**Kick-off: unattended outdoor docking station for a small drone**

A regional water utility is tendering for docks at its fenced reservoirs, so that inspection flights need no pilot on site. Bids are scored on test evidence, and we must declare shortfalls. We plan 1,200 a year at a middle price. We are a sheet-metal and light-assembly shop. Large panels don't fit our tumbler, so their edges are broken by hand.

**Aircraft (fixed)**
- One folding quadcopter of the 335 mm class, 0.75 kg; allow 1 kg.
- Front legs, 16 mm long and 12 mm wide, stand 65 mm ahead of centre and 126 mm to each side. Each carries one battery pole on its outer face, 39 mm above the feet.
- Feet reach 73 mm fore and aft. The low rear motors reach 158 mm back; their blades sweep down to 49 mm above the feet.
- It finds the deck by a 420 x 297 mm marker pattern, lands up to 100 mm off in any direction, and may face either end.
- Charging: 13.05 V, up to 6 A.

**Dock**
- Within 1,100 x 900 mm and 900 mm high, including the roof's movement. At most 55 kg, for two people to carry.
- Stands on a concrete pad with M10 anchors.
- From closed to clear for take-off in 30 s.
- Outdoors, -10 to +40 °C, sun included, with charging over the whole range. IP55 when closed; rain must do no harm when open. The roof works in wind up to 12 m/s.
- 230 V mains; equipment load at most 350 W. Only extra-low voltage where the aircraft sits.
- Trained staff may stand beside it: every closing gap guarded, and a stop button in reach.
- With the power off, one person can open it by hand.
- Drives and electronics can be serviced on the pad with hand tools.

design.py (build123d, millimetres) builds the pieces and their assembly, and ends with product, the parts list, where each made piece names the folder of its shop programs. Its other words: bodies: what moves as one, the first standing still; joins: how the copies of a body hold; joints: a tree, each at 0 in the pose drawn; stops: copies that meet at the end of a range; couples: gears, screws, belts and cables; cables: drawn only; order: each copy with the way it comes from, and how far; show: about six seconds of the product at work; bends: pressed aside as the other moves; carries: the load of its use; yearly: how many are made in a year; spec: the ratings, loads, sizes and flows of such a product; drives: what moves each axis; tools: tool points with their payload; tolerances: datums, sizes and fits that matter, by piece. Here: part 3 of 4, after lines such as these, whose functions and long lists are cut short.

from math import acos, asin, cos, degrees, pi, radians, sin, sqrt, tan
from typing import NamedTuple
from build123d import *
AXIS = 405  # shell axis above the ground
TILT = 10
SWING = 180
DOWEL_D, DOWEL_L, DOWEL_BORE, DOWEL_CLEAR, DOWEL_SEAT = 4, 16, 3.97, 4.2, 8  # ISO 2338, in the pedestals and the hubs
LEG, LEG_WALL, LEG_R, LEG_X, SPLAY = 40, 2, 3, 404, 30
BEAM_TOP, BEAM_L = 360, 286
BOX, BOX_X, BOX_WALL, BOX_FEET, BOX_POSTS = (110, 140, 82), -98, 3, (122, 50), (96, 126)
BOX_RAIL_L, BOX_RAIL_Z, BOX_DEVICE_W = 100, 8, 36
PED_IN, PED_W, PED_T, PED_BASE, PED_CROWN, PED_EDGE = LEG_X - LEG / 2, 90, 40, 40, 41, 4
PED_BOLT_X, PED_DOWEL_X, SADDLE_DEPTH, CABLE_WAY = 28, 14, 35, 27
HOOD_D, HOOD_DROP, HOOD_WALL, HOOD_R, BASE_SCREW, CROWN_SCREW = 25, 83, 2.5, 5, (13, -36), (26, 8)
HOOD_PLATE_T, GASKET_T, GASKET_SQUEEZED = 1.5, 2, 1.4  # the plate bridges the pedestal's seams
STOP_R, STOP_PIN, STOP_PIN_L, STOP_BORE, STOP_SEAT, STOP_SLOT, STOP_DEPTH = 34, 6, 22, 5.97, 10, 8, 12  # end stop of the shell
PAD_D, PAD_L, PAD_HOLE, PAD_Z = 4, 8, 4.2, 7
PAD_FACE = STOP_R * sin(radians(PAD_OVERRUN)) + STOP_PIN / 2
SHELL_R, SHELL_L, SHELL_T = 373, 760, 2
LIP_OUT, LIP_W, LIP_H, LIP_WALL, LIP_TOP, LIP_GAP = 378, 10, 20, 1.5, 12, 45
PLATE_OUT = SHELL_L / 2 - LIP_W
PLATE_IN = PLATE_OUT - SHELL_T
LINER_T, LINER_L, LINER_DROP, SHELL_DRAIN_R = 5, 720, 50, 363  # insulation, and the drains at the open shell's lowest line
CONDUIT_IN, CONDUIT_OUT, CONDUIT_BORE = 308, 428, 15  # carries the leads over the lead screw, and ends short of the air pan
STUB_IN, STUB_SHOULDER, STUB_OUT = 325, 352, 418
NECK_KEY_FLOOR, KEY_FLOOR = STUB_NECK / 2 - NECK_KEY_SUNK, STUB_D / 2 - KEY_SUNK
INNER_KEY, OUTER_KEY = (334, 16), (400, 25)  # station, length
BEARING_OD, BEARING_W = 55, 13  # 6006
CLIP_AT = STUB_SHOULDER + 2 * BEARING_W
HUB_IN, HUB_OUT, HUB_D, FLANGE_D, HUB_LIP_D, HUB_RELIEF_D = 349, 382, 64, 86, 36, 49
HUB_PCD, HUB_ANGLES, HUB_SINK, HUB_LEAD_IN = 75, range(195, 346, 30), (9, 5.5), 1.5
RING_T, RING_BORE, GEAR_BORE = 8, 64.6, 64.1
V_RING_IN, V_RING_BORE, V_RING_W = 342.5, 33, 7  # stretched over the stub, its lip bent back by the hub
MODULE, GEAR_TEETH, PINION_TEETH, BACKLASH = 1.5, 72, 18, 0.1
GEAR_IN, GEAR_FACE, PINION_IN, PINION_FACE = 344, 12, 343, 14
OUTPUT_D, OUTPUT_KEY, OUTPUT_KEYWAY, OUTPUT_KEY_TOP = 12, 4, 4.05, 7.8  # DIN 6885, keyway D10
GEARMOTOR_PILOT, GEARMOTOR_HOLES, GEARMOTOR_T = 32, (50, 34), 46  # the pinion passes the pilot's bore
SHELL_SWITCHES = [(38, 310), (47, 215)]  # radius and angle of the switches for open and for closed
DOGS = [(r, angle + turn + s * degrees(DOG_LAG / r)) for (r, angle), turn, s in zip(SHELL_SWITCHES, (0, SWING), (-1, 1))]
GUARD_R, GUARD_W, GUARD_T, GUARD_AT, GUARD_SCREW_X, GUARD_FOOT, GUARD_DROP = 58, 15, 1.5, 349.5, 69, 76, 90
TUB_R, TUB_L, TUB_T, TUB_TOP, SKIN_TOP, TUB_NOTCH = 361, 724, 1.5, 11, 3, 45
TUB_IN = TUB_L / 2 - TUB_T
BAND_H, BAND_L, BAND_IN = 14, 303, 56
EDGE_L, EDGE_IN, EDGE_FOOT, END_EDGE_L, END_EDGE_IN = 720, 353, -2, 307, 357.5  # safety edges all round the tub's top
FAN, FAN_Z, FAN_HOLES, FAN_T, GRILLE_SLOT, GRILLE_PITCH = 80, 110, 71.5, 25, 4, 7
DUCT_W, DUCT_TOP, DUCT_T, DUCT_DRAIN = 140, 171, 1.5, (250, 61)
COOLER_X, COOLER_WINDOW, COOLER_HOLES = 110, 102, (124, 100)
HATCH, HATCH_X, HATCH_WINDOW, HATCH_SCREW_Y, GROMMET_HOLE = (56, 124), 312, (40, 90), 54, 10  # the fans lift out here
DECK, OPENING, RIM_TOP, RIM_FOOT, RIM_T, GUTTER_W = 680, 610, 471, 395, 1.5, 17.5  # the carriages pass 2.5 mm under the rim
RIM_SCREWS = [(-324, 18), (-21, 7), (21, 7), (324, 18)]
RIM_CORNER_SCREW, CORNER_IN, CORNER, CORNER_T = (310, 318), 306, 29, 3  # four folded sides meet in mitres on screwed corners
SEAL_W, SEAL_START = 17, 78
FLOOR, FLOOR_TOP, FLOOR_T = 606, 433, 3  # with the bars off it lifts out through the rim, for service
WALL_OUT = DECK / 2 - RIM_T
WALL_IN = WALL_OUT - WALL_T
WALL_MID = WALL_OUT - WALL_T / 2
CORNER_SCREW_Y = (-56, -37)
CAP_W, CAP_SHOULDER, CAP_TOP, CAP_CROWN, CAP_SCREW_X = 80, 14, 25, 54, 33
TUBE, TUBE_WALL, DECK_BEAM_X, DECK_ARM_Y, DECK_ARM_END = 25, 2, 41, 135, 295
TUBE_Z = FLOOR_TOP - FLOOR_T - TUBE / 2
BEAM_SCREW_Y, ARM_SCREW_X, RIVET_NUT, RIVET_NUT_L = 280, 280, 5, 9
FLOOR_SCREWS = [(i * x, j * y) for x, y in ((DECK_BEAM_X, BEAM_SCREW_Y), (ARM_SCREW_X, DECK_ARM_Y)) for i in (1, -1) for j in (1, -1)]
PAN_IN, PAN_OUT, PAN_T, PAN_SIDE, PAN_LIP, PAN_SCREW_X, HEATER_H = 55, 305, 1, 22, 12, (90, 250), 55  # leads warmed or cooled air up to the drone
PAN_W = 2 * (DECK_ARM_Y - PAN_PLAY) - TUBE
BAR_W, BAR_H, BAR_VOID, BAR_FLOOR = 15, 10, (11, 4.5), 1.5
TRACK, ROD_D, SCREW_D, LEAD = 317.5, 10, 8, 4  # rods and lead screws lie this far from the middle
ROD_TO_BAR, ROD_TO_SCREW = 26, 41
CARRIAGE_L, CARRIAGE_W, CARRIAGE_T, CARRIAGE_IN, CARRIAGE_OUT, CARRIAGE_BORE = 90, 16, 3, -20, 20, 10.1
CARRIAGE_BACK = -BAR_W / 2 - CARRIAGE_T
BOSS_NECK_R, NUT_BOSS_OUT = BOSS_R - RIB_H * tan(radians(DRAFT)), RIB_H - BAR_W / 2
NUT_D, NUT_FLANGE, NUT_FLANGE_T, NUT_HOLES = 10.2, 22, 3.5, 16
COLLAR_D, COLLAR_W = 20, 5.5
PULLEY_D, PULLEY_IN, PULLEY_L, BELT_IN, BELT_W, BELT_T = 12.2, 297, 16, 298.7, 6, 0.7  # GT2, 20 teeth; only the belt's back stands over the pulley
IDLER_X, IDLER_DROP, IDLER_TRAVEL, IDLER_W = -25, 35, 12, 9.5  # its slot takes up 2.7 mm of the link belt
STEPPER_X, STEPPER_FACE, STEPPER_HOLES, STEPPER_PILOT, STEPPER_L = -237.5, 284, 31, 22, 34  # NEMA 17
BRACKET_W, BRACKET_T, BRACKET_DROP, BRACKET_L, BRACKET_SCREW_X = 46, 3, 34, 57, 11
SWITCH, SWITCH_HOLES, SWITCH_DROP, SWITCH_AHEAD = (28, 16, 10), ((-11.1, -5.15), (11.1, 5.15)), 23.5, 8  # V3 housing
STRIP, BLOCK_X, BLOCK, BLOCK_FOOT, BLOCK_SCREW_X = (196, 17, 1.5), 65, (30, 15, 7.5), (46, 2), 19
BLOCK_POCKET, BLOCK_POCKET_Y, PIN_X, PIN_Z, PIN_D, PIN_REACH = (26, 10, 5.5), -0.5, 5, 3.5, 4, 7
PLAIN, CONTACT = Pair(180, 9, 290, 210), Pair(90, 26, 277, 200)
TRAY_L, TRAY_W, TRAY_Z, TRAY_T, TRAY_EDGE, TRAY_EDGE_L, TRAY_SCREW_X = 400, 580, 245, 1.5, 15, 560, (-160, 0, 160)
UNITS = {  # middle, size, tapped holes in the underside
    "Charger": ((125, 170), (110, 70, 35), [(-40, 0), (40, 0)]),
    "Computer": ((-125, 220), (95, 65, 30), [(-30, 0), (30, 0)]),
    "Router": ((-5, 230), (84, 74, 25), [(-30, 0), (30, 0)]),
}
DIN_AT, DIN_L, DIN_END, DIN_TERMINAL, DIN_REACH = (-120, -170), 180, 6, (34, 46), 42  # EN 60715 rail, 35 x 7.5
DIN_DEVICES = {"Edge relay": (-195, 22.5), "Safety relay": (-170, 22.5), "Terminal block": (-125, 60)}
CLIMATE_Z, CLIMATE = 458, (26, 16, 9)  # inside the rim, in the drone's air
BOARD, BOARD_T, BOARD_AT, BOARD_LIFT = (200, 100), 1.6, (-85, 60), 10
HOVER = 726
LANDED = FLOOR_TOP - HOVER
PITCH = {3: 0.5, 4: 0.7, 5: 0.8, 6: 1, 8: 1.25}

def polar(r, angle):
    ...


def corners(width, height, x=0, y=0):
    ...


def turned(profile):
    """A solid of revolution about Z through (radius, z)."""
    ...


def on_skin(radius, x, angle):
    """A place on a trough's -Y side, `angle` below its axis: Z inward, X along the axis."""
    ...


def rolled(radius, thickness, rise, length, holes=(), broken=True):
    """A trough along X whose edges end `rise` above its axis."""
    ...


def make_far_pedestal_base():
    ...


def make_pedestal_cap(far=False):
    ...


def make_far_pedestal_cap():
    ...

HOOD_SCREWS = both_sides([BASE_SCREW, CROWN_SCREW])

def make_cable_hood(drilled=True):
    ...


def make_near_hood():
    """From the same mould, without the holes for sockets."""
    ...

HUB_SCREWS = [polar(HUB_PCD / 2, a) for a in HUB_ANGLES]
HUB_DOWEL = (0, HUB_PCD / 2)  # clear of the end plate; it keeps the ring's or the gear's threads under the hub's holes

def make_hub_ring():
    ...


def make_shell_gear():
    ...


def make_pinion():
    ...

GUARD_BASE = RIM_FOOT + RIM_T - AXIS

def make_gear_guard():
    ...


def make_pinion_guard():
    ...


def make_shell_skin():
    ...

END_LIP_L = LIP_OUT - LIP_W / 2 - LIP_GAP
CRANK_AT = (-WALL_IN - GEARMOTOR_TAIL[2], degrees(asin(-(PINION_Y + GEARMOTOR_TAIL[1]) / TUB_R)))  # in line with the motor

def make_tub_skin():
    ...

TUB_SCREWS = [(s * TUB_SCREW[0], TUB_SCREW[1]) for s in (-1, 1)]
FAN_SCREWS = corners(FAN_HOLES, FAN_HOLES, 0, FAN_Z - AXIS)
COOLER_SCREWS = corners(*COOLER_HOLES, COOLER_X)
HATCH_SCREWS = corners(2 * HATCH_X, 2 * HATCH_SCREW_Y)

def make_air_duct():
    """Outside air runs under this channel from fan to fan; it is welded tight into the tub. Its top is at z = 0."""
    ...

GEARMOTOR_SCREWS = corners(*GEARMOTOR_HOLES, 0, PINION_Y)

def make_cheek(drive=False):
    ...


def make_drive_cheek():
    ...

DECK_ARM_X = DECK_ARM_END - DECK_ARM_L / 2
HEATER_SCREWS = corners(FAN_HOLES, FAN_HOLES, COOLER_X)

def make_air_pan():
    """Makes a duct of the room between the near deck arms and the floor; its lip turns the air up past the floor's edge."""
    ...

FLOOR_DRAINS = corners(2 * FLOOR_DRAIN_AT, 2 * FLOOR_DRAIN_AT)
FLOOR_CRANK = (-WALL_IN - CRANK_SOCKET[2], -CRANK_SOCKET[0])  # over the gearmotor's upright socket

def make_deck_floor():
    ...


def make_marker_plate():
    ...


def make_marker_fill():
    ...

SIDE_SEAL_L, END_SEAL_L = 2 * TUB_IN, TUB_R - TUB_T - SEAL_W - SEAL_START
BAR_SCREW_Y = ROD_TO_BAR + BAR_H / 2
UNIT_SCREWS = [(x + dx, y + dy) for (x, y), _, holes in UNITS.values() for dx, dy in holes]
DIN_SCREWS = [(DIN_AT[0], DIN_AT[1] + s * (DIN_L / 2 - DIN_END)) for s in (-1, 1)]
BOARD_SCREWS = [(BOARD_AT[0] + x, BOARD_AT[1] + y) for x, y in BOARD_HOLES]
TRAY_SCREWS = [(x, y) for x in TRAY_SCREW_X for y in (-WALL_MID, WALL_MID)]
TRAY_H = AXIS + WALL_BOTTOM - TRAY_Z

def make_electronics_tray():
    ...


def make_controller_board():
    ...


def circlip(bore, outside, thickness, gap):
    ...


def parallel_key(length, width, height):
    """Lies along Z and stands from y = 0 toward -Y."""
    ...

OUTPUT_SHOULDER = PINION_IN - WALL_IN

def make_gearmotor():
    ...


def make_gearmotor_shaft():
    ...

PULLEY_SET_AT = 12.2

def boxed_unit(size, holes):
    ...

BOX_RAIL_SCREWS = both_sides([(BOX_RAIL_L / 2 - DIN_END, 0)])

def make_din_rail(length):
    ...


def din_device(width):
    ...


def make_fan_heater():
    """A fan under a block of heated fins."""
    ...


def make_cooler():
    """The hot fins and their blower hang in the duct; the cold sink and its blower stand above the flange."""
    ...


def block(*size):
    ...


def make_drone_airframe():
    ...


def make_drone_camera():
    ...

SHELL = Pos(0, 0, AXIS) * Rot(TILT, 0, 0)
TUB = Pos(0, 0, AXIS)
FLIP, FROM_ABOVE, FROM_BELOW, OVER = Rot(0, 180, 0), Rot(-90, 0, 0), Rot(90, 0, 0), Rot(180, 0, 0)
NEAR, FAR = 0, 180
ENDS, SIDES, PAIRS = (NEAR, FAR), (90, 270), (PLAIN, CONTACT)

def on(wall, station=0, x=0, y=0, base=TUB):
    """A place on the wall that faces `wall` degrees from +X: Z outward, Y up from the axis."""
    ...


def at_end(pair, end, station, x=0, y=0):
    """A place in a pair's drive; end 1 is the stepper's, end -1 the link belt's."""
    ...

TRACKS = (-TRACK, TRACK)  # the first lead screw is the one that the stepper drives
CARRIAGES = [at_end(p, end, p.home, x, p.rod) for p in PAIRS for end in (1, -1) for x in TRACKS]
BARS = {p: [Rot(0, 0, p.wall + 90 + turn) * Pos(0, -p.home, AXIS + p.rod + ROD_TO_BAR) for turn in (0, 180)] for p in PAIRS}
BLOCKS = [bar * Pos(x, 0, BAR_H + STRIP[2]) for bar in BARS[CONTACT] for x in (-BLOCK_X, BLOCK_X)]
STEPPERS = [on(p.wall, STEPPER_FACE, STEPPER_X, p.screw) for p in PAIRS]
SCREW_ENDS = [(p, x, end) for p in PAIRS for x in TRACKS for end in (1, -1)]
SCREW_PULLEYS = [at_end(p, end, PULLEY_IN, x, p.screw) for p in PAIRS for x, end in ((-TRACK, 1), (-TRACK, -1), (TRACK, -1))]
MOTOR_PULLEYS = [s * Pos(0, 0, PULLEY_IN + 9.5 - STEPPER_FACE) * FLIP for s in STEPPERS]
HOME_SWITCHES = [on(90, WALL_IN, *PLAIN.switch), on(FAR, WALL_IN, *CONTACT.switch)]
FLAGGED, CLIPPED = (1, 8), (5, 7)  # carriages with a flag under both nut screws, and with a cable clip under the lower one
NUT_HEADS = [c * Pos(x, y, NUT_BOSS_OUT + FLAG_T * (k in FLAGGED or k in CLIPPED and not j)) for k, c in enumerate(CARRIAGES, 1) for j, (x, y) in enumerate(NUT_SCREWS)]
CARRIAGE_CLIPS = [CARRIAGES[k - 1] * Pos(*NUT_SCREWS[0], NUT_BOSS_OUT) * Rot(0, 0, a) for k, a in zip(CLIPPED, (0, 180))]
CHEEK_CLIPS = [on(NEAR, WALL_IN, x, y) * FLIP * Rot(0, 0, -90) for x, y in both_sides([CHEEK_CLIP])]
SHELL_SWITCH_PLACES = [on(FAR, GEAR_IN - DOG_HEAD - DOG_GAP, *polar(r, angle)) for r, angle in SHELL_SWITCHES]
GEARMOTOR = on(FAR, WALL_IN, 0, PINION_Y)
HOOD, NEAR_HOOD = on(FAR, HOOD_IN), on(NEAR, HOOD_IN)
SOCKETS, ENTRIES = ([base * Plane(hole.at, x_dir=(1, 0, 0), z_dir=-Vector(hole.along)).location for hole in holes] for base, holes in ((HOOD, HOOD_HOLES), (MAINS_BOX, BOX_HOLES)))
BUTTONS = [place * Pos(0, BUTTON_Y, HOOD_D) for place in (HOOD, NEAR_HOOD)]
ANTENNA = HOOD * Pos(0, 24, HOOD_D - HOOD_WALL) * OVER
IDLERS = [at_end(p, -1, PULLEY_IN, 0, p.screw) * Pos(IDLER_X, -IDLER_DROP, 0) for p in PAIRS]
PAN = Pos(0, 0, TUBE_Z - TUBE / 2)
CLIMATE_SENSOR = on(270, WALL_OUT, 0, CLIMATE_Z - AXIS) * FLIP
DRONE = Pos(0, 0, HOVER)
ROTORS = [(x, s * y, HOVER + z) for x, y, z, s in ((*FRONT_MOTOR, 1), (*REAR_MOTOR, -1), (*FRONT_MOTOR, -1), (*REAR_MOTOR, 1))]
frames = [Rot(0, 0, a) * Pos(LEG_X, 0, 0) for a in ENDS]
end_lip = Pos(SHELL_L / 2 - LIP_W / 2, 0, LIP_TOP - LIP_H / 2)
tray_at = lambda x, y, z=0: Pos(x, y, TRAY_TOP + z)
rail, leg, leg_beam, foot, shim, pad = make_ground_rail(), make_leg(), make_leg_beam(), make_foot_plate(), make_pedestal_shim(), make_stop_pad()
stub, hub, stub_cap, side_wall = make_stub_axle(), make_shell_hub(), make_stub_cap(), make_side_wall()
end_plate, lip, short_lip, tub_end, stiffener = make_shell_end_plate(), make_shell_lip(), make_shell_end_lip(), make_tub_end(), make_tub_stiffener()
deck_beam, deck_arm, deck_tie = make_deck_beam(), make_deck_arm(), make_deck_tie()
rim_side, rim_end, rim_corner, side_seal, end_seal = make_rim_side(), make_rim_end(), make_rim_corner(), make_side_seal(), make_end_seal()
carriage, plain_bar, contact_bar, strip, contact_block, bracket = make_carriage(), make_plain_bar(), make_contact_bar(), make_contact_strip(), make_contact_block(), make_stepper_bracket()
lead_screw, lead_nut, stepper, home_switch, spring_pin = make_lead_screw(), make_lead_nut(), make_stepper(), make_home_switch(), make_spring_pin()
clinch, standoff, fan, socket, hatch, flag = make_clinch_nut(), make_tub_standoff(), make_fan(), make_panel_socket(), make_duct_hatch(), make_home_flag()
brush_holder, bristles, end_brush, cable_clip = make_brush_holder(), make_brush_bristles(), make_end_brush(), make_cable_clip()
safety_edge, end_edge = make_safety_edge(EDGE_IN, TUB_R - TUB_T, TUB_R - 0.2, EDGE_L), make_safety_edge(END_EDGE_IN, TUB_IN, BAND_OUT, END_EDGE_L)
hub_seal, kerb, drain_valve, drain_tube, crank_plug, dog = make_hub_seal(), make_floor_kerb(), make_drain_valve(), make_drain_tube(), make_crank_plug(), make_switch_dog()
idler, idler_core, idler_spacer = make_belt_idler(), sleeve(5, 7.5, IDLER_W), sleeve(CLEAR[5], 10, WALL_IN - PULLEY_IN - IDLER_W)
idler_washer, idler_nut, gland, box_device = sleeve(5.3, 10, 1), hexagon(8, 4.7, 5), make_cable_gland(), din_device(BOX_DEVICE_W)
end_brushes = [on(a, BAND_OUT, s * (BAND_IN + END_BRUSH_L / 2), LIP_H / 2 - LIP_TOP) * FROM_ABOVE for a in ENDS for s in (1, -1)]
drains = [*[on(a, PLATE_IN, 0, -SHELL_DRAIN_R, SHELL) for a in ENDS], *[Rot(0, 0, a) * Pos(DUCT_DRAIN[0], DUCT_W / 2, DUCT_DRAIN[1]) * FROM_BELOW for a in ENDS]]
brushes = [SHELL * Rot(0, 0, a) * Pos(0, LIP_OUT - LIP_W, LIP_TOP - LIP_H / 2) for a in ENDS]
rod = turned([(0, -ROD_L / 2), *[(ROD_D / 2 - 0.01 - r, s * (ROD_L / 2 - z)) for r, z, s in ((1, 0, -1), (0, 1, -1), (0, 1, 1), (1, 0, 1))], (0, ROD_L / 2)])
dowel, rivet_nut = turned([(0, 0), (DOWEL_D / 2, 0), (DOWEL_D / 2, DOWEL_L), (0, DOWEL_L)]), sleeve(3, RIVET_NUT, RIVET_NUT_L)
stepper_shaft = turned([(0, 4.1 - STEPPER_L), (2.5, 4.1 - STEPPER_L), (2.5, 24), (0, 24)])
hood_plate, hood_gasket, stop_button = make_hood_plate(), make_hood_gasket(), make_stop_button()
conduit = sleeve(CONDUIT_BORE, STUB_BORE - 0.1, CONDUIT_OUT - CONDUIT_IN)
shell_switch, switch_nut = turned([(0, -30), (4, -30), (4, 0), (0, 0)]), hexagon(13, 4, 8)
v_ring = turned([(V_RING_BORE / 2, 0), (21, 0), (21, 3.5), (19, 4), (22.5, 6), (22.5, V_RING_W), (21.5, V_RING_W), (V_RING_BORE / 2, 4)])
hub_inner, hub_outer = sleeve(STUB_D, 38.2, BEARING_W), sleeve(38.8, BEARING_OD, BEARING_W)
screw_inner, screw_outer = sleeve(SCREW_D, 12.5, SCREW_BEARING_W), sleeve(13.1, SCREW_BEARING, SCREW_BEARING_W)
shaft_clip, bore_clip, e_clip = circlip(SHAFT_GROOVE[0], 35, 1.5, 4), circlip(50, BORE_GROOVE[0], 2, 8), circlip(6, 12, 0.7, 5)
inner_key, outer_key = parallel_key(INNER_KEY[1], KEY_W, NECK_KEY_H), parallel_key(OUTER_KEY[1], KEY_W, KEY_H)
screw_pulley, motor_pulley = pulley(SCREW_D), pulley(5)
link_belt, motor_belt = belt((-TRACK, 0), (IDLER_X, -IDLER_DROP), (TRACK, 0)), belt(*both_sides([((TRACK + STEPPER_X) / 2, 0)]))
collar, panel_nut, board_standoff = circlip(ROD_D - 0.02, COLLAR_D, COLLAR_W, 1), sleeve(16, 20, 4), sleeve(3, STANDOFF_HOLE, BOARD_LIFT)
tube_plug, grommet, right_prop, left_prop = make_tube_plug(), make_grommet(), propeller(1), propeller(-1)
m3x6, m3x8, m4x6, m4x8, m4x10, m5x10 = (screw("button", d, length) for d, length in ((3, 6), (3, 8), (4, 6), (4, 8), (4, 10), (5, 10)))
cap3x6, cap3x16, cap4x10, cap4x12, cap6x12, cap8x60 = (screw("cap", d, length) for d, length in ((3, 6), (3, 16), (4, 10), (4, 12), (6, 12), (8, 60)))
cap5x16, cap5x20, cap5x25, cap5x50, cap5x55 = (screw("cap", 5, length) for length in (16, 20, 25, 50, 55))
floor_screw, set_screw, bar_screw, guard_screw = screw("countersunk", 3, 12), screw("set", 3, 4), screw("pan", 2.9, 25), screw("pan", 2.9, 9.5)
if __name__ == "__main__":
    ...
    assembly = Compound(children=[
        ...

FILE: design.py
        on(FAR, PED_IN) * make_far_pedestal_base(),  # Far pedestal base-1
        on(NEAR, PED_IN) * make_pedestal_cap(),  # Pedestal cap-1
        on(FAR, PED_IN) * make_far_pedestal_cap(),  # Far pedestal cap-1
        *[f * Pos(0, y, BEAM_TOP - LEG_WALL) * OVER * cap8x60 for f in frames for y in (-PED_BOLT_X, PED_BOLT_X)],  # Pedestal bolt
        *[f * Pos(0, y, AXIS - PED_BASE + DOWEL_SEAT - DOWEL_L) * dowel for f in frames for y in (-PED_DOWEL_X, PED_DOWEL_X)],  # Pedestal dowel
        *[on(FAR, PED_IN + PAD_Z, x, PAD_FACE) * FROM_ABOVE * pad for x in (-STOP_R, STOP_R)],  # Stop pad
        *[on(a, PED_IN + PED_T) * hood_plate for a in (FAR, NEAR)],  # Hood plate
        *[on(a, PED_IN + PED_T + HOOD_PLATE_T) * hood_gasket for a in (FAR, NEAR)],  # Hood gasket
        HOOD * make_cable_hood(),  # Cable hood-1
        NEAR_HOOD * make_near_hood(),  # Near hood-1
        *[place * Pos(x, y, HOOD_WALL) * cap4x12 for place in (HOOD, NEAR_HOOD) for x, y in HOOD_SCREWS],  # Hood screw, nylon patch
        SOCKETS[0] * socket,  # Network socket-1
        SOCKETS[1] * socket,  # Supply socket-1
        *[place * stop_button for place in BUTTONS],  # Stop button
        *[place * Pos(0, 0, -wall - 4) * panel_nut for places, wall in (([*SOCKETS, BUTTONS[0]], HOOD_WALL), (ENTRIES, BOX_WALL), (BUTTONS[1:], HOOD_WALL)) for place in places],  # Panel ring
        ANTENNA * block(44, 14, 3),  # Antenna-1
        *[on(a, STUB_IN) * stub for a in ENDS],  # Stub axle
        *[on(a, CONDUIT_IN) * conduit for a in (FAR, NEAR)],  # Conduit
        *[on(a, INNER_KEY[0], 0, -NECK_KEY_FLOOR) * inner_key for a in ENDS],  # Cheek key
        *[on(a, OUTER_KEY[0], 0, -KEY_FLOOR) * outer_key for a in ENDS],  # Pedestal key
        *[on(a, V_RING_IN) * v_ring for a in ENDS],  # V ring
        *[on(a, STUB_SHOULDER + k * BEARING_W) * hub_inner for a in ENDS for k in (0, 1)],  # Hub bearing inner ring
        *[on(a, STUB_SHOULDER + k * BEARING_W, base=SHELL) * hub_outer for a in ENDS for k in (0, 1)],  # Hub bearing outer ring
        *[on(a, CLIP_AT) * shaft_clip for a in ENDS],  # Stub circlip
        *[on(a, CLIP_AT, base=SHELL) * bore_clip for a in ENDS],  # Hub circlip
        *[on(a, HUB_IN, base=SHELL) * hub for a in ENDS],  # Shell hub

        *[on(a, PLATE_OUT + DOWEL_SEAT - DOWEL_L, *HUB_DOWEL, SHELL) * dowel for a in ENDS],  # Hub dowel
        on(NEAR, PLATE_IN - RING_T, base=SHELL) * make_hub_ring(),  # Hub ring-1
        on(FAR, GEAR_IN, base=SHELL) * make_shell_gear(),  # Shell gear-1
        *[on(FAR, GEAR_IN, *polar(r, a), base=SHELL) * FLIP * dog for r, a in DOGS],  # Switch dog, thread lock
        on(FAR, HUB_OUT - STOP_SEAT, STOP_R, base=SHELL) * turned([(0, 0), (STOP_PIN / 2, 0), (STOP_PIN / 2, STOP_PIN_L), (0, STOP_PIN_L)]),  # Stop pin-1
        *[on(a, HUB_OUT - HUB_SINK[1], x, y, SHELL) * cap5x16 for a in ENDS for x, y in HUB_SCREWS],  # Hub screw, thread lock
        SHELL * make_shell_skin(),  # Shell skin-1
        *[on(a, PLATE_IN, base=SHELL) * end_plate for a in ENDS],  # Shell end plate
        *[SHELL * Rot(0, 0, a) * Pos(0, LIP_OUT - LIP_W / 2, LIP_TOP - LIP_H / 2) * lip for a in ENDS],  # Shell lip
        *[SHELL * Rot(0, 0, a) * end_lip * turn * Pos(LIP_GAP + END_LIP_L / 2, 0, 0) * short_lip for a in ENDS for turn in (Rot(0, 0, -90), Rot(0, 0, 90) * OVER)],  # Shell end lip
        *[place * brush_holder for place in brushes],  # Brush holder
        *[place * bristles for place in brushes],  # Brush bristles
        SHELL * rolled(SHELL_R - SHELL_T, LINER_T, -LINER_DROP, LINER_L, broken=False),  # Shell liner-1
        *[place * drain_valve for place in drains],  # Drain valve
        GEARMOTOR * make_gearmotor(),  # Gearmotor-1
        GEARMOTOR * make_gearmotor_shaft(),  # Gearmotor shaft-1
        GEARMOTOR * Pos(OUTPUT_D / 2 - 2.5, 0, OUTPUT_SHOULDER + PINION_FACE / 2) * Rot(0, 0, 90) * parallel_key(12, OUTPUT_KEY, OUTPUT_KEY),  # Pinion key-1
        GEARMOTOR * Pos(0, 0, OUTPUT_SHOULDER) * make_pinion(),  # Pinion-1
        GEARMOTOR * Pos(0, 0, OUTPUT_SHOULDER + PINION_FACE) * circlip(OUTPUT_D - 0.5, 15, 1, 2),  # Pinion circlip-1
        *[on(FAR, WALL_IN - GEARMOTOR_T, x, y) * FLIP * cap5x55 for x, y in GEARMOTOR_SCREWS],  # Gearmotor screw, thread lock
        *[place * shell_switch for place in SHELL_SWITCH_PLACES],  # Shell switch
        *[on(FAR, WALL_IN, *polar(r, a)) * FLIP * switch_nut for r, a in SHELL_SWITCHES],  # Switch nut
        on(FAR, GUARD_AT) * make_gear_guard(),  # Gear guard-1
        on(FAR, GUARD_AT) * make_pinion_guard(),  # Pinion guard-1
        *[on(FAR, GUARD_AT, x, GUARD_BASE + GUARD_T) * FROM_ABOVE * guard_screw for x in (-GUARD_SCREW_X, GUARD_SCREW_X)],  # Guard screw
        on(NEAR, WALL_IN) * make_cheek(),  # Cheek-1
        on(FAR, WALL_IN) * make_drive_cheek(),  # Drive cheek-1
        *[on(a, WALL_IN) * side_wall for a in SIDES],  # Side wall
        *[on(a, WALL_OUT, x, y) * cap5x20 for a in ENDS for x in (-WALL_MID, WALL_MID) for y in CORNER_SCREW_Y],  # Corner screw
        *[on(a, WALL_IN) * stub_cap for a in ENDS],  # Stub cap
        *[on(a, WALL_MID, x, CAP_SHOULDER) * FROM_ABOVE * cap5x25 for a in ENDS for x in (-CAP_SCREW_X, CAP_SCREW_X)],  # Cap screw
        *[Pos(x, 0, TUBE_Z) * Rot(0, 0, 90) * deck_beam for x in (DECK_BEAM_X, -DECK_BEAM_X)],  # Deck beam
        *[Rot(0, 0, a) * Pos(DECK_ARM_X, y, TUBE_Z) * deck_arm for a in ENDS for y in (-DECK_ARM_Y, DECK_ARM_Y)],  # Deck arm
        *[Pos(0, y, TUBE_Z) * deck_tie for y in (-DECK_ARM_Y, DECK_ARM_Y)],  # Deck tie
        *[on(a, DECK_ARM_END, x, TUBE_Z - AXIS) * tube_plug for a in ENDS for x in (-DECK_ARM_Y, DECK_ARM_Y)],  # Tube plug
        *[Pos(x, y, TUBE_Z - TUBE / 2 + TUBE_WALL) * cap4x10 for x, y in corners(2 * DECK_BEAM_X, 2 * WALL_MID)],  # Beam screw, thread lock
        *[Pos(x, y, FLOOR_TOP - FLOOR_T - RIVET_NUT_L) * rivet_nut for x, y in FLOOR_SCREWS],  # Rivet nut
        PAN * make_air_pan(),  # Air pan-1
        *[PAN * Pos(x, s * (PAN_W / 2 - PAN_T), TUBE / 2) * turn * guard_screw for s, turn in ((1, FROM_BELOW), (-1, FROM_ABOVE)) for x in PAN_SCREW_X],  # Pan screw
        PAN * Pos(COOLER_X, 0, 0) * make_fan_heater(),  # Fan heater-1
        *[PAN * Pos(x, y, PAN_T) * m4x8 for x, y in HEATER_SCREWS],  # Heater screw, thread lock
        Pos(0, 0, FLOOR_TOP - FLOOR_T) * make_deck_floor(),  # Deck floor-1
        *[Pos(x, y, FLOOR_TOP) * floor_screw for x, y in FLOOR_SCREWS],  # Floor screw
        Pos(0, 0, FLOOR_TOP) * make_marker_plate(),  # Marker plate-1
        Pos(0, 0, FLOOR_TOP) * make_marker_fill(),  # Marker fill-1
        *[Rot(0, 0, a) * Pos(0, OPENING / 2, FLOOR_TOP) * kerb for a in ENDS + SIDES],  # Floor kerb
        *[Pos(x, y, FLOOR_TOP) * drain_tube for x, y in FLOOR_DRAINS],  # Drain tube
        *[on(a, DECK / 2) * rim_side for a in SIDES],  # Rim side
        *[on(a, DECK / 2) * rim_end for a in ENDS],  # Rim end
        *[on(a, DECK / 2, x, y) * m3x8 for a in ENDS + SIDES for x, y in RIM_SCREWS],  # Rim screw, thread lock
        *[Rot(0, 0, a) * Pos(CORNER_IN, CORNER_IN, RIM_TOP - RIM_T - CORNER_T) * rim_corner for a in ENDS + SIDES],  # Rim corner
        *[Rot(0, 0, a) * Pos(x, y, RIM_TOP) * m3x6 for a in ENDS + SIDES for x, y in (RIM_CORNER_SCREW, RIM_CORNER_SCREW[::-1])],  # Rim corner screw, thread lock
        *[Rot(0, 0, a) * Pos(0, TUB_R - TUB_T, RIM_FOOT + RIM_T) * side_seal for a in ENDS],  # Side seal
        *[Rot(0, 0, a) * Pos(TUB_IN, s * (SEAL_START + END_SEAL_L / 2), RIM_FOOT + RIM_T) * Rot(0, 0, -90) * end_seal for a in ENDS for s in (1, -1)],  # End seal
        *[on(p.wall, 0, x, p.rod) * rod for p in PAIRS for x in TRACKS],  # Guide rod
        *[at_end(p, end, s, TRACK, p.rod) * collar for p in PAIRS for end in (1, -1) for s in (p.home - p.travel + CARRIAGE_IN - COLLAR_W, p.home + CARRIAGE_OUT)],  # Stop collar
        *[on(p.wall, 0, x, p.screw) * lead_screw for p in PAIRS for x in TRACKS],  # Lead screw
        *[c * carriage for c in CARRIAGES],  # Carriage
        *[c * Pos(0, -ROD_TO_SCREW, CARRIAGE_BACK) * lead_nut for c in CARRIAGES],  # Lead nut
        *[place * cap3x16 for place in NUT_HEADS],  # Nut screw, thread lock
        *[CARRIAGES[k - 1] * Pos(0, -ROD_TO_SCREW, NUT_BOSS_OUT) * flag for k in FLAGGED],  # Home flag
        *[place * cable_clip for place in CARRIAGE_CLIPS + CHEEK_CLIPS],  # Cable clip
        *[place * Pos(0, 0, 1) * m3x6 for place in CHEEK_CLIPS],  # Clip screw
        *[c * Pos(0, BAR_SCREW_Y, BAR_W / 2) * bar_screw for c in CARRIAGES],  # Bar screw
        *[at_end(p, end, WALL_IN, x, p.screw) * screw_inner for p, x, end in SCREW_ENDS],  # Screw bearing inner ring
        *[at_end(p, end, WALL_IN, x, p.screw) * screw_outer for p, x, end in SCREW_ENDS],  # Screw bearing outer ring
        *[at_end(p, end, WALL_IN - 0.7, x, p.screw) * Rot(0, 0, 90) * e_clip for p, x, end in SCREW_ENDS],  # E clip
        *[place * screw_pulley for place in SCREW_PULLEYS],  # Screw pulley
        *[place * motor_pulley for place in MOTOR_PULLEYS],  # Motor pulley
        *[place * Pos(0, r + 4, PULLEY_SET_AT) * FROM_ABOVE * set_screw for places, r in ((SCREW_PULLEYS, SCREW_D / 2), (MOTOR_PULLEYS, 2.5)) for place in places],  # Pulley set screw, thread lock
        *[at_end(p, -1, BELT_IN, 0, p.screw) * link_belt for p in PAIRS],  # Link belt
        *[place * idler for place in IDLERS],  # Belt idler
        *[place * idler_core for place in IDLERS],  # Belt idler core
        *[place * Pos(0, 0, IDLER_W) * idler_spacer for place in IDLERS],  # Idler spacer
        *[place * FLIP * cap5x50 for place in IDLERS],  # Idler screw, thread lock
        *[place * Pos(0, 0, WALL_OUT - PULLEY_IN) * idler_washer for place in IDLERS],  # Idler washer
        *[place * Pos(0, 0, WALL_OUT - PULLEY_IN + 1) * idler_nut for place in IDLERS],  # Idler nut
        *[at_end(p, 1, BELT_IN, (STEPPER_X - TRACK) / 2, p.screw) * motor_belt for p in PAIRS],  # Motor belt
        *[place * bracket for place in STEPPERS],  # Stepper bracket
        *[place * stepper for place in STEPPERS],  # Stepper
        *[place * stepper_shaft for place in STEPPERS],  # Stepper rotor
        *[place * Pos(x, y, BRACKET_T) * cap3x6 for place in STEPPERS for x, y in corners(STEPPER_HOLES, STEPPER_HOLES)],  # Stepper screw
        *[place * Pos(x, -BRACKET_DROP - BRACKET_T, WALL_MID - STEPPER_FACE) * FROM_BELOW * m5x10 for place in STEPPERS for x in (-BRACKET_SCREW_X, BRACKET_SCREW_X)],  # Bracket screw, thread lock
        *[place * home_switch for place in HOME_SWITCHES],  # Home switch
        *[place * Pos(x, y, -SWITCH[2]) * FLIP * cap3x16 for place in HOME_SWITCHES for x, y in SWITCH_HOLES],  # Switch screw
        *[place * plain_bar for place in BARS[PLAIN]],  # Plain bar
        *[place * contact_bar for place in BARS[CONTACT]],  # Contact bar
        *[place * Pos(0, 0, BAR_H) * strip for place in BARS[CONTACT]],  # Contact strip
        *[place * contact_block for place in BLOCKS],  # Contact block
        *[place * Pos(x, 0, BLOCK_FOOT[1]) * m3x8 for place in BLOCKS for x in (-BLOCK_SCREW_X, BLOCK_SCREW_X)],  # Block screw
        *[place * Pos(x, BLOCK[1] / 2, PIN_Z) * FROM_ABOVE * spring_pin for place in BLOCKS for x in (-PIN_X, PIN_X)],  # Spring pin
        TUB * make_tub_skin(),  # Tub skin-1
        *[place * crank_plug for place in (TUB * on_skin(TUB_R, *CRANK_AT), Pos(*FLOOR_CRANK, FLOOR_TOP - FLOOR_T + TUB_T) * OVER)],  # Crank plug
        *[TUB * Rot(0, 0, a) * safety_edge for a in ENDS],  # Safety edge
        *[TUB * Rot(0, 0, a - 90) * Pos(s * (EDGE_IN - END_EDGE_L / 2), 0, 0) * end_edge for a in ENDS for s in (-1, 1)],  # End safety edge
        *[on(a, TUB_IN) * tub_end for a in ENDS],  # Tub end
        *[on(a, TUB_L / 2 + TUB_T / 2) * turn * Pos(BAND_IN + BAND_L / 2, SKIN_TOP - BAND_H / 2, -TUB_T / 2) * stiffener for a in ENDS for turn in (Pos(), FLIP)],  # Tub stiffener
        *[place * end_brush for place in end_brushes],  # End brush
        *[on(a, TUB_L / 2) * hub_seal for a in ENDS],  # Hub seal
        *[on(a, WALL_OUT, x, y) * standoff for a in ENDS for x, y in TUB_SCREWS],  # Tub standoff
        *[on(a, TUB_L / 2, x, y) * m5x10 for a in ENDS for x, y in TUB_SCREWS],  # Tub screw, thread lock
        *[on(a, TUB_IN, 0, FAN_Z - AXIS) * fan for a in ENDS],  # Fan
        *[on(a, TUB_L / 2, x, y) * m4x10 for a in ENDS for x, y in FAN_SCREWS],  # Fan screw
        Pos(0, 0, DUCT_TOP) * make_air_duct(),  # Air duct-1
        *[Pos(x, 0, DUCT_TOP) * hatch for x in (-HATCH_X, HATCH_X)],  # Duct hatch
        *[Pos(x, y, DUCT_TOP - DUCT_T) * OVER * clinch for x, y in HATCH_SCREWS],  # Hatch nut
        *[Pos(x, y, DUCT_TOP + DUCT_T) * m4x6 for x, y in HATCH_SCREWS],  # Hatch screw
        *[Pos(x, 0, DUCT_TOP + DUCT_T) * grommet for x in (-HATCH_X, HATCH_X)],  # Grommet
        Pos(COOLER_X, 0, DUCT_TOP) * make_cooler(),  # Cooler-1
        *[Pos(x, y, DUCT_TOP - DUCT_T) * OVER * clinch for x, y in COOLER_SCREWS],  # Cooler nut
        *[Pos(x, y, DUCT_TOP + 4) * m4x10 for x, y in COOLER_SCREWS],  # Cooler screw
        Pos(0, 0, TRAY_Z) * make_electronics_tray(),  # Electronics tray-1
        *[Pos(x, y, TRAY_Z + TRAY_H - TRAY_T) * OVER * m5x10 for x, y in TRAY_SCREWS],  # Tray screw, thread lock
        tray_at(*UNITS["Charger"][0]) * boxed_unit(*UNITS["Charger"][1:]),  # Charger-1
        tray_at(*UNITS["Computer"][0]) * boxed_unit(*UNITS["Computer"][1:]),  # Computer-1
        tray_at(*UNITS["Router"][0]) * boxed_unit(*UNITS["Router"][1:]),  # Router-1
        *[Pos(x, y, TRAY_Z) * OVER * m4x6 for x, y in UNIT_SCREWS],  # Unit screw
        tray_at(*DIN_AT) * make_din_rail(DIN_L),  # Device rail-1
        *[Pos(x, y, TRAY_Z) * OVER * clinch for x, y in DIN_SCREWS],  # Rail nut
        *[tray_at(x, y, 1) * m4x6 for x, y in DIN_SCREWS],  # Rail screw
        tray_at(DIN_AT[0], DIN_DEVICES["Edge relay"][0]) * din_device(DIN_DEVICES["Edge relay"][1]),  # Edge relay-1
        tray_at(DIN_AT[0], DIN_DEVICES["Safety relay"][0]) * din_device(DIN_DEVICES["Safety relay"][1]),  # Safety relay-1
        tray_at(DIN_AT[0], DIN_DEVICES["Terminal block"][0]) * din_device(DIN_DEVICES["Terminal block"][1]),  # Terminal block-1
        CLIMATE_SENSOR * block(*CLIMATE),  # Climate sensor-1
        *[Pos(x, y, TRAY_Z) * board_standoff for x, y in BOARD_SCREWS],  # Board standoff
        Pos(*BOARD_AT, TRAY_Z + BOARD_LIFT) * make_controller_board(),  # Controller board-1
        *[Pos(x, y, TRAY_Z + BOARD_LIFT + BOARD_T) * m3x6 for x, y in BOARD_SCREWS],  # Board screw
        DRONE * make_drone_airframe(),  # Drone airframe-1
        DRONE * Pos(61, 0, 36) * make_drone_camera(),  # Drone camera-1
        *[Pos(*at) * Rot(0, 0, a) * right_prop for at, a in zip(ROTORS[:2], (30, 45))],  # Drone right rotor
        *[Pos(*at) * Rot(0, 0, a) * left_prop for at, a in zip(ROTORS[2:], (50, 20))],  # Drone left rotor
    ])


# ---- Product


def n(piece, *numbers):
    return [f"{piece}-{k}" for k in numbers]


def all_of(piece, count):
    return n(piece, *range(1, count + 1))


def made(name, material, finish, **more):
    return {name: {"folder": name.lower().replace(" ", "_"), "material": material, "finish": finish, **more}}


def bought(name, what, finish="stainless steel", material=None, grams=None, **more):
    return {name: {"bought": what, "finish": finish, **({"material": material} if material else {}), **({"grams": grams} if grams else {}), **more}}


def thread(d, start, end, male=False, pitch=None):
    return {"male": male, "d": d, "pitch": pitch or PITCH[d], "from": list(start), "to": list(end)}


def put(copies, way, travel):
    return {"put": [copies] if isinstance(copies, str) else copies, "from": list(way), "travel": travel}


def each(copies, way, travel):
    return [put(copy, way, travel) for copy in copies]


def group(name, steps):
    return {"group": name, "steps": steps}


def outward(wall, sign=1):
    return (sign * round(cos(radians(wall))), sign * round(sin(radians(wall))), 0)


def spot(place, x=0, y=0, z=0):
    return [round(v, 2) for v in (place * Pos(x, y, z)).position]


SHEET, PLATE, PROFILE, STEEL, GEAR_STEEL = "aluminium 5052-H32", "aluminium 6061-T6", "aluminium 6063-T6", "mild steel S235", "alloy steel 42CrMo4"
WHITE, GREY, CHARCOAL, BLACK, DARK_METAL = "#f4f4f2 paint", "#8a8a8e paint", "#4a4a4d paint", "#1b1b1c paint", "#232325 anodised"
ABOVE, BELOW = (0, 0, 1), (0, 0, -1)
LEAD_SCREW = "lead screw Tr8x4, right and left hand, with two flanged brass nuts"
WORM_DRIVE = "DC gear motor 24 V 60 W IP65, self-locking two-stage worm 250:1, 10 N m, with EMC filter, Hall encoder and two crank sockets"
STEPPER = "stepper motor NEMA 17, 34 long, 0.26 N m, 1.2 A"
BRUSH = "nylon brush strip 8 mm in an aluminium holder, self-adhesive"
IDLER = "belt idler for GT2 x 6 on sealed ball bearings, bore 5"
FOAM = "foam"  # closed-cell EPDM
HUB_BEARING, QUADCOPTER = "stainless ball bearing S6006-2RS 30 x 55 x 13", "folding quadcopter, 335 mm class, with leg contact kit"

PIECES = {
    **made("Ground rail", PROFILE, "#77777b anodised"), **made("Leg beam", STEEL, CHARCOAL), **made("Leg", STEEL, CHARCOAL), **made("Foot plate", STEEL, CHARCOAL),
    **made("Pedestal shim", SHEET, DARK_METAL), **made("Pedestal base", PLATE, DARK_METAL), **made("Far pedestal base", PLATE, DARK_METAL),
    **made("Pedestal cap", PLATE, DARK_METAL), **made("Far pedestal cap", PLATE, DARK_METAL), **made("Stop pad", "rubber EPDM", "black rubber"),
    **made("Supply plate", STEEL, CHARCOAL), **made("Hood plate", SHEET, DARK_METAL), **made("Hood gasket", FOAM, "black rubber"), **made("Hub seal", "felt", "black felt"),
    **made("Cable hood", "PC V0", "#232325 plastic"), **made("Near hood", "PC V0", "#232325 plastic"), **made("Stub axle", "stainless steel 304", "stainless steel"),
    **made("Shell hub", PLATE, "aluminium"), **made("Hub ring", SHEET, DARK_METAL),
    **made("Shell gear", GEAR_STEEL, "zinc steel"), **made("Pinion", GEAR_STEEL, "zinc steel"), **made("Gear guard", SHEET, DARK_METAL), **made("Pinion guard", SHEET, DARK_METAL),
    **made("Shell skin", SHEET, WHITE), **made("Shell end plate", SHEET, WHITE), **made("Shell lip", PROFILE, WHITE), **made("Shell end lip", PROFILE, WHITE),
    **made("Cheek", SHEET, DARK_METAL), **made("Drive cheek", SHEET, DARK_METAL), **made("Side wall", SHEET, DARK_METAL), **made("Stub cap", SHEET, DARK_METAL),
    **made("Deck beam", PROFILE, BLACK), **made("Deck arm", PROFILE, BLACK), **made("Deck tie", PROFILE, BLACK),
    **made("Deck floor", "phenolic laminate", "#303032 plastic"), **made("Marker plate", "phenolic laminate", "#e8e8e8 plastic"),
    **made("Rim side", SHEET, GREY), **made("Rim end", SHEET, GREY), **made("Rim corner", SHEET, DARK_METAL),
    **made("Side seal", "rubber EPDM", "black rubber"), **made("End seal", "rubber EPDM", "black rubber"), **made("Floor kerb", "rubber EPDM", "black rubber"),
    **made("Carriage", "acetal (POM)", "black plastic"), **made("Plain bar", PROFILE, "#55555a anodised"), **made("Contact bar", PROFILE, "#55555a anodised"),
    **made("Contact strip", "acetal (POM)", "#b0b0b2 plastic"), **made("Contact block", "PC V0", "#9c9c9e plastic"), **made("Stepper bracket", SHEET, "aluminium"),
    **made("Home flag", "stainless steel 430", "stainless steel"), **made("Duct hatch", SHEET, "aluminium"), **made("Air pan", SHEET, "aluminium"),
    **made("Tub skin", SHEET, BLACK), **made("Tub end", SHEET, BLACK), **made("Tub stiffener", SHEET, BLACK), **made("Air duct", SHEET, BLACK),
    **made("Electronics tray", SHEET, "aluminium"), **made("Controller board", "FR4", "green plastic"),
    **{name: {"bought": size, "finish": "stainless steel"} for size, names in {
        "ISO4762 M3x6": ["Stepper screw"], "ISO4762 M3x16": ["Nut screw, thread lock", "Switch screw"], "ISO4762 M4x10": ["Beam screw, thread lock"], "ISO4762 M5x20": ["Corner screw"],
        "ISO4762 M4x12": ["Hood screw, nylon patch"], "ISO4762 M5x50": ["Idler screw, thread lock"], "ISO7089 M5": ["Idler washer"], "ISO4032 M5": ["Idler nut"], "ISO2338 4x16": ["Pedestal dowel", "Hub dowel"],
        "ISO4762 M5x25": ["Cap screw"], "ISO4762 M6x12": ["Foot screw, thread lock"], "ISO4762 M5x16": ["Hub screw, thread lock"], "ISO4762 M8x60": ["Pedestal bolt"],
        "ISO7380 M3x6": ["Rim corner screw, thread lock", "Board screw", "Clip screw"], "ISO7380 M3x8": ["Rim screw, thread lock", "Block screw"],
        "ISO7380 M4x6": ["Unit screw", "Rail screw", "Box rail screw", "Hatch screw"], "ISO7380 M4x10": ["Fan screw", "Cooler screw", "Lid screw"],
        "ISO7380 M4x8": ["Earth screw, thread lock", "Supply screw, nylon patch", "Heater screw, thread lock"],
        "ISO7380 M5x10": ["Bracket screw, thread lock", "Tub screw, thread lock", "Tray screw, thread lock"], "ISO4762 M5x55": ["Gearmotor screw, thread lock"],
        "ISO4026 M3x4": ["Pulley set screw, thread lock"], "TAPPING 2.9x25": ["Bar screw"], "TAPPING 2.9x9.5": ["Guard screw", "Pan screw"], "DIN6799 6": ["E clip"],
        "CLINCH M4": ["Cooler nut", "Hatch nut", "Rail nut"], "STANDOFF M3x10": ["Board standoff"], "ISO4035 M8x1": ["Switch nut"],
        "BEARING 608": ["Screw bearing inner ring", "Screw bearing outer ring"],
    }.items() for name in names},
    **bought("Floor screw", "ISO10642 M3x12", "blackened stainless steel"), **bought("Stop pin", "hardened dowel pin ISO 8734 6 m6 x 22", material="stainless steel 420"),
    **bought("Switch dog, thread lock", "ISO4017 M4x6", "zinc steel"), **bought("Earth washer", "serrated lock washer DIN 6798 A 4.3", material="stainless spring steel 301"),
    **bought("Rivet nut", "blind rivet nut M3, flush head, 5 x 9", material="stainless steel 304", threads=[thread(3, (0, 0, 5), (0, 0, 0))]),  # drawn without its bulge
    **bought("Hub bearing inner ring", HUB_BEARING, "steel", "stainless steel 420", 40), **bought("Hub bearing outer ring", HUB_BEARING, "steel", "stainless steel 420", 76),
    **bought("Stub circlip", "circlip DIN 471 30 x 1.5", material="stainless spring steel 301", flexible=True),
    **bought("Hub circlip", "circlip DIN 472 55 x 2", material="stainless spring steel 301", flexible=True),
    **bought("Pinion circlip", "circlip DIN 471 12 x 1", material="stainless spring steel 301", flexible=True),
    **bought("Cheek key", "parallel key DIN 6885 A 8 x 7 x 16", material="stainless steel 316"), **bought("Pedestal key", "parallel key DIN 6885-3 8 x 5 x 25", material="stainless steel 316"),
    **bought("Pinion key", "parallel key DIN 6885 A 4 x 4 x 12", "steel", "steel C45"),
    **bought("V ring", "V-ring shaft seal for 34 mm", "black rubber", "rubber NBR"),
    **bought("Brush holder", BRUSH, DARK_METAL, PROFILE, 40), **bought("Brush bristles", BRUSH, "black plastic", "PA6", 5, flexible=True),
    **bought("End brush", "nylon pile weather strip, 10 wide and 5.5 high, self-adhesive", "black plastic", "PA6", 4, flexible=True),
    **bought("Safety edge", "self-adhesive safety edge 720 long, 8k2 type, IP65", "black rubber", "rubber EPDM", 75),
    **bought("End safety edge", "self-adhesive safety edge 307 long, 8k2 type, IP65", "black rubber", "rubber EPDM", 22),
    **bought("Shell liner", "self-adhesive closed-cell insulating mat, 5 thick, 720 wide", "black rubber", FOAM, 260),
    **bought("Drain valve", "drain grommet with a non-return flap, for a 10 mm hole", "black rubber", "rubber EPDM"),
    **bought("Marker fill", "black epoxy potting resin, poured and struck off level", "#3a3a3a plastic", "epoxy resin"),
    **bought("Drain tube", "flanged drain tube 12 x 120", "black plastic", "PVC"), **bought("Conduit", "polyamide tube 18 x 15", "black plastic", "PA6"),
    **bought("Crank plug", "blanking grommet for a 14 mm hole", "black rubber", "rubber EPDM"), **bought("Cable clip", "P-clip for a 3.5 mm cable", "black plastic", "PA6"),
    **bought("Gearmotor", WORM_DRIVE, "#6d6f72 paint", "aluminium A380", 1600),
    **bought("Gearmotor shaft", WORM_DRIVE, "steel", "steel C45", 75),
    **bought("Shell switch", "inductive proximity sensor M8x1, flush, 2 mm range, NPN 24 V", material="stainless steel 303", grams=15, threads=[thread(8, (0, 0, 0), (0, 0, -30), True, 1)]),
    **bought("Home switch", "inductive home switch in a V3 housing 28 x 16 x 10, 4 mm range, NPN 24 V", "#e07a1f plastic", "ABS", 15),
    **bought("Guide rod", "linear shaft 10 h6, hardened and ground", material="stainless steel 420"),
    **bought("Stop collar", "thin clamp collar 10 x 20 x 5.5 with its screw", "aluminium", PLATE),
    **bought("Lead screw", LEAD_SCREW, material="stainless steel 304"),

    **bought("Lead nut", LEAD_SCREW, "brass", "brass C360", threads=[thread(3, (0, y, 0), (0, y, -NUT_FLANGE_T)) for y in (-NUT_HOLES / 2, NUT_HOLES / 2)]),
    **bought("Screw pulley", "timing pulley GT2 20 teeth, bore 8", "aluminium", PLATE, threads=[thread(3, (0, 8, PULLEY_SET_AT), (0, 4, PULLEY_SET_AT))]),
    **bought("Motor pulley", "timing pulley GT2 20 teeth, bore 5", "aluminium", PLATE, threads=[thread(3, (0, 8, PULLEY_SET_AT), (0, 2.5, PULLEY_SET_AT))]),
    **bought("Belt idler", IDLER, "aluminium", PLATE, 4), **bought("Belt idler core", IDLER, "steel", "stainless steel 420", 2), **bought("Idler spacer", "round spacer 10 x 5.5 x 22", "aluminium", PLATE),
    **bought("Link belt", "toothed belt GT2 1314 x 6", "black rubber", "rubber CR"), **bought("Motor belt", "toothed belt GT2 200 x 6", "black rubber", "rubber CR"),
    **bought("Stepper", STEPPER, "#2a2a2c paint", STEEL, 220, threads=[thread(3, (x, y, 0), (x, y, -4.5)) for x, y in corners(STEPPER_HOLES, STEPPER_HOLES)]),
    **bought("Stepper rotor", STEPPER, "steel", "stainless steel 303", 10),
    **bought("Spring pin", "spring contact pin 4 mm, knurled and flanged, 6 A, gold-plated", "gold", "brass C360"),
    **bought("Tub standoff", "hexagon standoff M5 x 22, male and female", material="stainless steel 303",
             threads=[thread(5, (0, 0, 0), (0, 0, -8), True), thread(5, (0, 0, TUB_IN - WALL_OUT), (0, 0, TUB_IN - WALL_OUT - 11))]),
    **bought("Fan", "fan 80 x 25, 24 V 2 W IP55, with dust mesh and M4 inserts", "black plastic", "PBT-GF30 V0", 90, threads=[thread(4, (x, y, 0), (x, y, -12)) for x, y in corners(FAN_HOLES, FAN_HOLES)]),
    **bought("Cooler", "thermoelectric air-to-air cooler 24 V 100 W with two blowers, thermostat and thermal fuse", "aluminium", PROFILE, 800),
    **bought("Fan heater", "PTC fan heater 24 V 200 W, 80 square, with thermostat, thermal fuse and M4 inserts", "#303030 plastic", "PBT-GF30 V0", 300,
             threads=[thread(4, (x, y, 0), (x, y, -10)) for x, y in corners(FAN_HOLES, FAN_HOLES)]),
    **bought("Power supply", "potted power supply IP67, 100-240 V to 24 V SELV 350 W", "aluminium", PROFILE, 1150),
    **bought("Mains box", "flanged enclosure IP65 for four rail modules", "#6f7275 plastic", "PC V0", 270,
             threads=[*[thread(4, (x, y, BOX[2]), (x, y, BOX[2] - 9)) for x, y in corners(*BOX_POSTS)], *[thread(4, (x, y, BOX_RAIL_Z), (x, y, BOX_RAIL_Z - 6.5)) for x, y in BOX_RAIL_SCREWS]]),
    **bought("Mains box lid", "lid IP65 for that enclosure, with seal and hinged window", "clear", "PC V0", 70),
    **bought("Cable gland", "cable gland M16x1.5 IP68, for 4 to 8 mm", "black plastic", "PA6 V0", 8, threads=[thread(16, (0, 0, 0), (0, 0, -8), True, 1.5)]),
    **{name: entry for name, (what, finish, material, grams) in {
        "Charger": ("battery charger module 24 V to 13.05 V 6 A", "#2c4f8a paint", PROFILE, 250),
        "Computer": ("single-board computer in a case, 24 V 10 W", "#303030 paint", PROFILE, 160),
        "Router": ("4G router with drone radio link, 24 V 7 W", "#c8c8c8 paint", PROFILE, 130),
    }.items() for entry in bought(name, what, finish, material, grams, threads=[thread(4, (x, y, 0), (x, y, 6)) for x, y in UNITS[name][2]]).values()},
    **bought("Device rail", "top-hat rail EN 60715 35 x 7.5 x 180", "zinc steel", "galvanised steel DX51D"),
    **bought("Box rail", "top-hat rail EN 60715 35 x 7.5 x 100", "zinc steel", "galvanised steel DX51D"),
    **bought("Breaker", "residual-current circuit breaker with overload trip, 2 poles 230 V 6 A 30 mA", "#dcdcdc plastic", "PA6 V0", 190),
    **bought("Surge protector", "surge protector type 2, 230 V", "#b8bcc0 plastic", "PA6 V0", 180),
    **bought("Safety relay", "two-channel safety relay 24 V, 8 A contacts", "#e8c020 plastic", "PA6 V0", 170),
    **bought("Edge relay", "safety relay 24 V for two chains of 8k2 edges, two contacts 6 A", "#e8c020 plastic", "PA6 V0", 150),
    **bought("Terminal block", "terminal block 24 V with resettable fuses and relays for cooler and heater", "#5d7fb8 plastic", "PA6 V0", 170),
    **bought("Earth lug", "ring terminal M4", "tin", "copper"), **bought("Climate sensor", "temperature and humidity sensor 5 V", "white plastic", "ABS", 5),
    **bought("Mains inlet", "panel plug 3 poles 250 V 10 A IP67 with potted lead, M16", "black plastic", "PA6 V0", 15, threads=[thread(16, (0, 0, 0), (0, 0, -14), True, 1.5)]),
    **bought("Supply socket", "panel socket 2 poles 24 V 16 A IP67, M16", "black plastic", "PA6 V0", 15, threads=[thread(16, (0, 0, 0), (0, 0, -14), True, 1.5)]),
    **bought("Network socket", "panel socket Ethernet IP67, M16", "black plastic", "PA6 V0", 15, threads=[thread(16, (0, 0, 0), (0, 0, -14), True, 1.5)]),
    **bought("Stop button", "emergency stop button 16 mm, latching, two NC contacts, IP65", "red plastic", "PC V0", 25, threads=[thread(16, (0, 0, 0), (0, 0, -10), True, 1.5)]),
    **bought("Panel ring", "knurled panel ring M16x1.5", "black plastic", "PA6", threads=[thread(16, (0, 0, 4), (0, 0, 0), pitch=1.5)]),
    **bought("Tube plug", "ribbed plug for square tube 25 x 2", "black plastic", "LDPE"), **bought("Grommet", "grommet for a 10 mm hole, bore 4", "black rubber", "rubber EPDM"),
    **bought("Antenna", "adhesive antenna 4G and 2.4 GHz", "black plastic", "ABS", 4),
    **bought("Drone airframe", QUADCOPTER, "#2a2a2c plastic", "PC-ABS", 620, prop=True), **bought("Drone camera", QUADCOPTER, "#161618 plastic", "PC-ABS", 40, prop=True),
    **bought("Drone right rotor", QUADCOPTER, "#4c4c4e plastic", "PA6-GF30", 22, prop=True), **bought("Drone left rotor", QUADCOPTER, "#4c4c4e plastic", "PA6-GF30", 22, prop=True),
}

SHELL_WELDMENT = ["Shell skin-1", *all_of("Shell end plate", 2), *all_of("Shell lip", 2), *all_of("Shell end lip", 4)]
ROTOR_COPIES = all_of("Drone right rotor", 2) + all_of("Drone left rotor", 2)
BODIES = {
    "frame": ["Ground rail-1"],
    "shell": [*SHELL_WELDMENT, *all_of("Brush holder", 2), *all_of("Brush bristles", 2), *all_of("Shell hub", 2), *all_of("Hub bearing outer ring", 4), *all_of("Hub circlip", 2),
              *all_of("Hub screw, thread lock", 12), *all_of("Switch dog, thread lock", 2), *all_of("Hub dowel", 2), *all_of("Drain valve", 2), "Shell liner-1", "Hub ring-1", "Shell gear-1", "Stop pin-1"],
    "pinion": ["Gearmotor shaft-1", "Pinion key-1", "Pinion-1", "Pinion circlip-1"],
    "drone": ["Drone airframe-1", "Drone camera-1"],
    **{f"rotor {k}": [copy] for k, copy in enumerate(ROTOR_COPIES, 1)},
}
JOINTS = [
    {"name": "shell", "type": "hinge", "on": "frame", "moves": "shell", "at": [0, 0, AXIS], "axis": [1, 0, 0], "range": [-TILT, SWING - TILT], "after": {"landing": LANDED}},  # switch to switch
    {"name": "pinion", "type": "hinge", "on": "frame", "moves": "pinion", "at": spot(GEARMOTOR), "axis": [1, 0, 0]},
    {"name": "landing", "type": "slide", "on": "frame", "moves": "drone", "at": [0, 0, HOVER], "axis": [0, 0, 1], "range": [LANDED, 0], "holds_by": "load", "comes_out": True},
    *[{"name": f"rotor {k}", "type": "hinge", "on": "drone", "moves": f"rotor {k}", "at": list(at), "axis": [0, 0, 1]} for k, at in enumerate(ROTORS, 1)],
]
# Couples lead from each axis back to its motor; the power flows the other way.
COUPLES = [{"follows": "pinion", "drive": "shell", "ratio": -GEAR_TEETH / PINION_TEETH, "between": ["Pinion-1", "Shell gear-1"]}]
DRIVES = [{"joint": "shell", "by": ["Gearmotor-1", "Gearmotor shaft-1"], "rated": 39, "peak": 54, "speed": 18, "brake": True}]
STOPS = []
JOINS = [
    *[[f"Leg beam-{(k + 1) // 2}", f"Leg-{k}", "weld"] for k in range(1, 5)],  # MIG
    *[[f"Leg-{k}", f"Foot plate-{k}", "weld"] for k in range(1, 5)], *[[f"Leg-{k}", "Supply plate-1", "weld"] for k in (3, 4)],
    *[["Shell skin-1", copy, "weld"] for copy in SHELL_WELDMENT[1:5]],  # TIG, as are tub and deck frame
    *[[f"Shell end plate-{(k + 1) // 2}", f"Shell end lip-{k}", "weld"] for k in range(1, 5)],
    *[[f"Shell lip-{lip}", f"Shell end lip-{k}", "weld"] for k, lip in zip(range(1, 5), (2, 1, 1, 2))],
    *[["Tub skin-1", f"Tub end-{k}", "weld"] for k in (1, 2)], *[[copy, "Air duct-1", "weld"] for copy in ("Tub skin-1", *all_of("Tub end", 2))],
    *[[f"Tub end-{(k + 1) // 2}", f"Tub stiffener-{k}", "weld"] for k in range(1, 5)],
    *[[f"Deck beam-{(k + 1) // 2}", f"Deck arm-{k}", "weld"] for k in range(1, 5)],
    *[[f"Deck beam-{k}", f"Deck tie-{j}", "weld"] for k in (1, 2) for j in (1, 2)],
    *[[f"Shell lip-{k}", f"Brush holder-{k}", "glue"] for k in (1, 2)], *[[f"Brush holder-{k}", f"Brush bristles-{k}", "crimp"] for k in (1, 2)],
    *[[f"Tub stiffener-{k}", f"End brush-{k}", "glue"] for k in range(1, 5)],
    *[[f"Tub end-{k}", f"Hub seal-{k}", "glue"] for k in (1, 2)], ["Shell skin-1", "Shell liner-1", "glue"], ["Stub axle-2", "Conduit-1", "glue"], ["Stub axle-1", "Conduit-2", "glue"],
    *[["Deck floor-1", copy, "glue"] for copy in all_of("Floor kerb", 4) + all_of("Drain tube", 4)],
    *[["Far pedestal cap-1", f"Stop pad-{k}", "glue"] for k in (1, 2)],
    *[[f"Rim side-{k}", f"Side seal-{k}", "glue"] for k in (1, 2)],
    *[[f"Rim end-{(k + 1) // 2}", f"End seal-{k}", "glue"] for k in range(1, 5)],
    ["Deck floor-1", "Marker plate-1", "glue"], ["Marker plate-1", "Marker fill-1", "glue"], ["Cable hood-1", "Antenna-1", "glue"], ["Rim side-2", "Climate sensor-1", "glue"],
    *[[f"Stub axle-{k}", f"V ring-{k}", "press"] for k in (1, 2)],  # stretched on
    ["Shell hub-2", "Stop pin-1", "press"], *[[f"Shell hub-{k}", f"Hub dowel-{k}", "press"] for k in (1, 2)],
    *[["Pedestal base-1" if k < 3 else "Far pedestal base-1", f"Pedestal dowel-{k}", "press"] for k in range(1, 5)],
    *[[f"Deck arm-{k}", f"Tube plug-{k}", "press"] for k in range(1, 5)],  # by ribs that are not drawn
    # Rubber, squeezed through its hole
    *[[f"Duct hatch-{k}", f"Grommet-{k}", "snap"] for k in (1, 2)], ["Tub skin-1", "Crank plug-1", "snap"], ["Deck floor-1", "Crank plug-2", "snap"],
    *[[sheet, f"Drain valve-{k}", "snap"] for k, sheet in enumerate(all_of("Shell end plate", 2) + n("Air duct", 1, 1), 1)],
    *[["Tub skin-1", f"Safety edge-{k}", "glue"] for k in (1, 2)], *[[f"Tub end-{(k + 1) // 2}", f"End safety edge-{k}", "glue"] for k in range(1, 5)],
    *[[tube, f"Rivet nut-{k}", "crimp"] for k, tube in enumerate(n("Deck beam", 1, 1, 2, 2) + n("Deck arm", 2, 1, 3, 4), 1)],
    *[[f"Contact block-{(k + 1) // 2}", f"Spring pin-{k}", "press"] for k in range(1, 9)],
    *[["Air duct-1", copy, "press"] for copy in all_of("Cooler nut", 4) + all_of("Hatch nut", 4)],
    *[["Electronics tray-1", copy, "press"] for copy in [*all_of("Rail nut", 2), *all_of("Board standoff", 6)]],
    *[["Device rail-1", f"{name}-1", "snap"] for name in DIN_DEVICES], *[["Box rail-1", copy, "snap"] for copy in ("Breaker-1", "Surge protector-1")],
    *[[f"Guide rod-{2 * ((k + 3) // 4)}", f"Stop collar-{k}", "clamp"] for k in range(1, 9)],  # the screw across the slit is not drawn
]

RIDERS = {**dict(zip(FLAGGED, all_of("Home flag", 2))), **dict(zip(CLIPPED, all_of("Cable clip", 2)))}
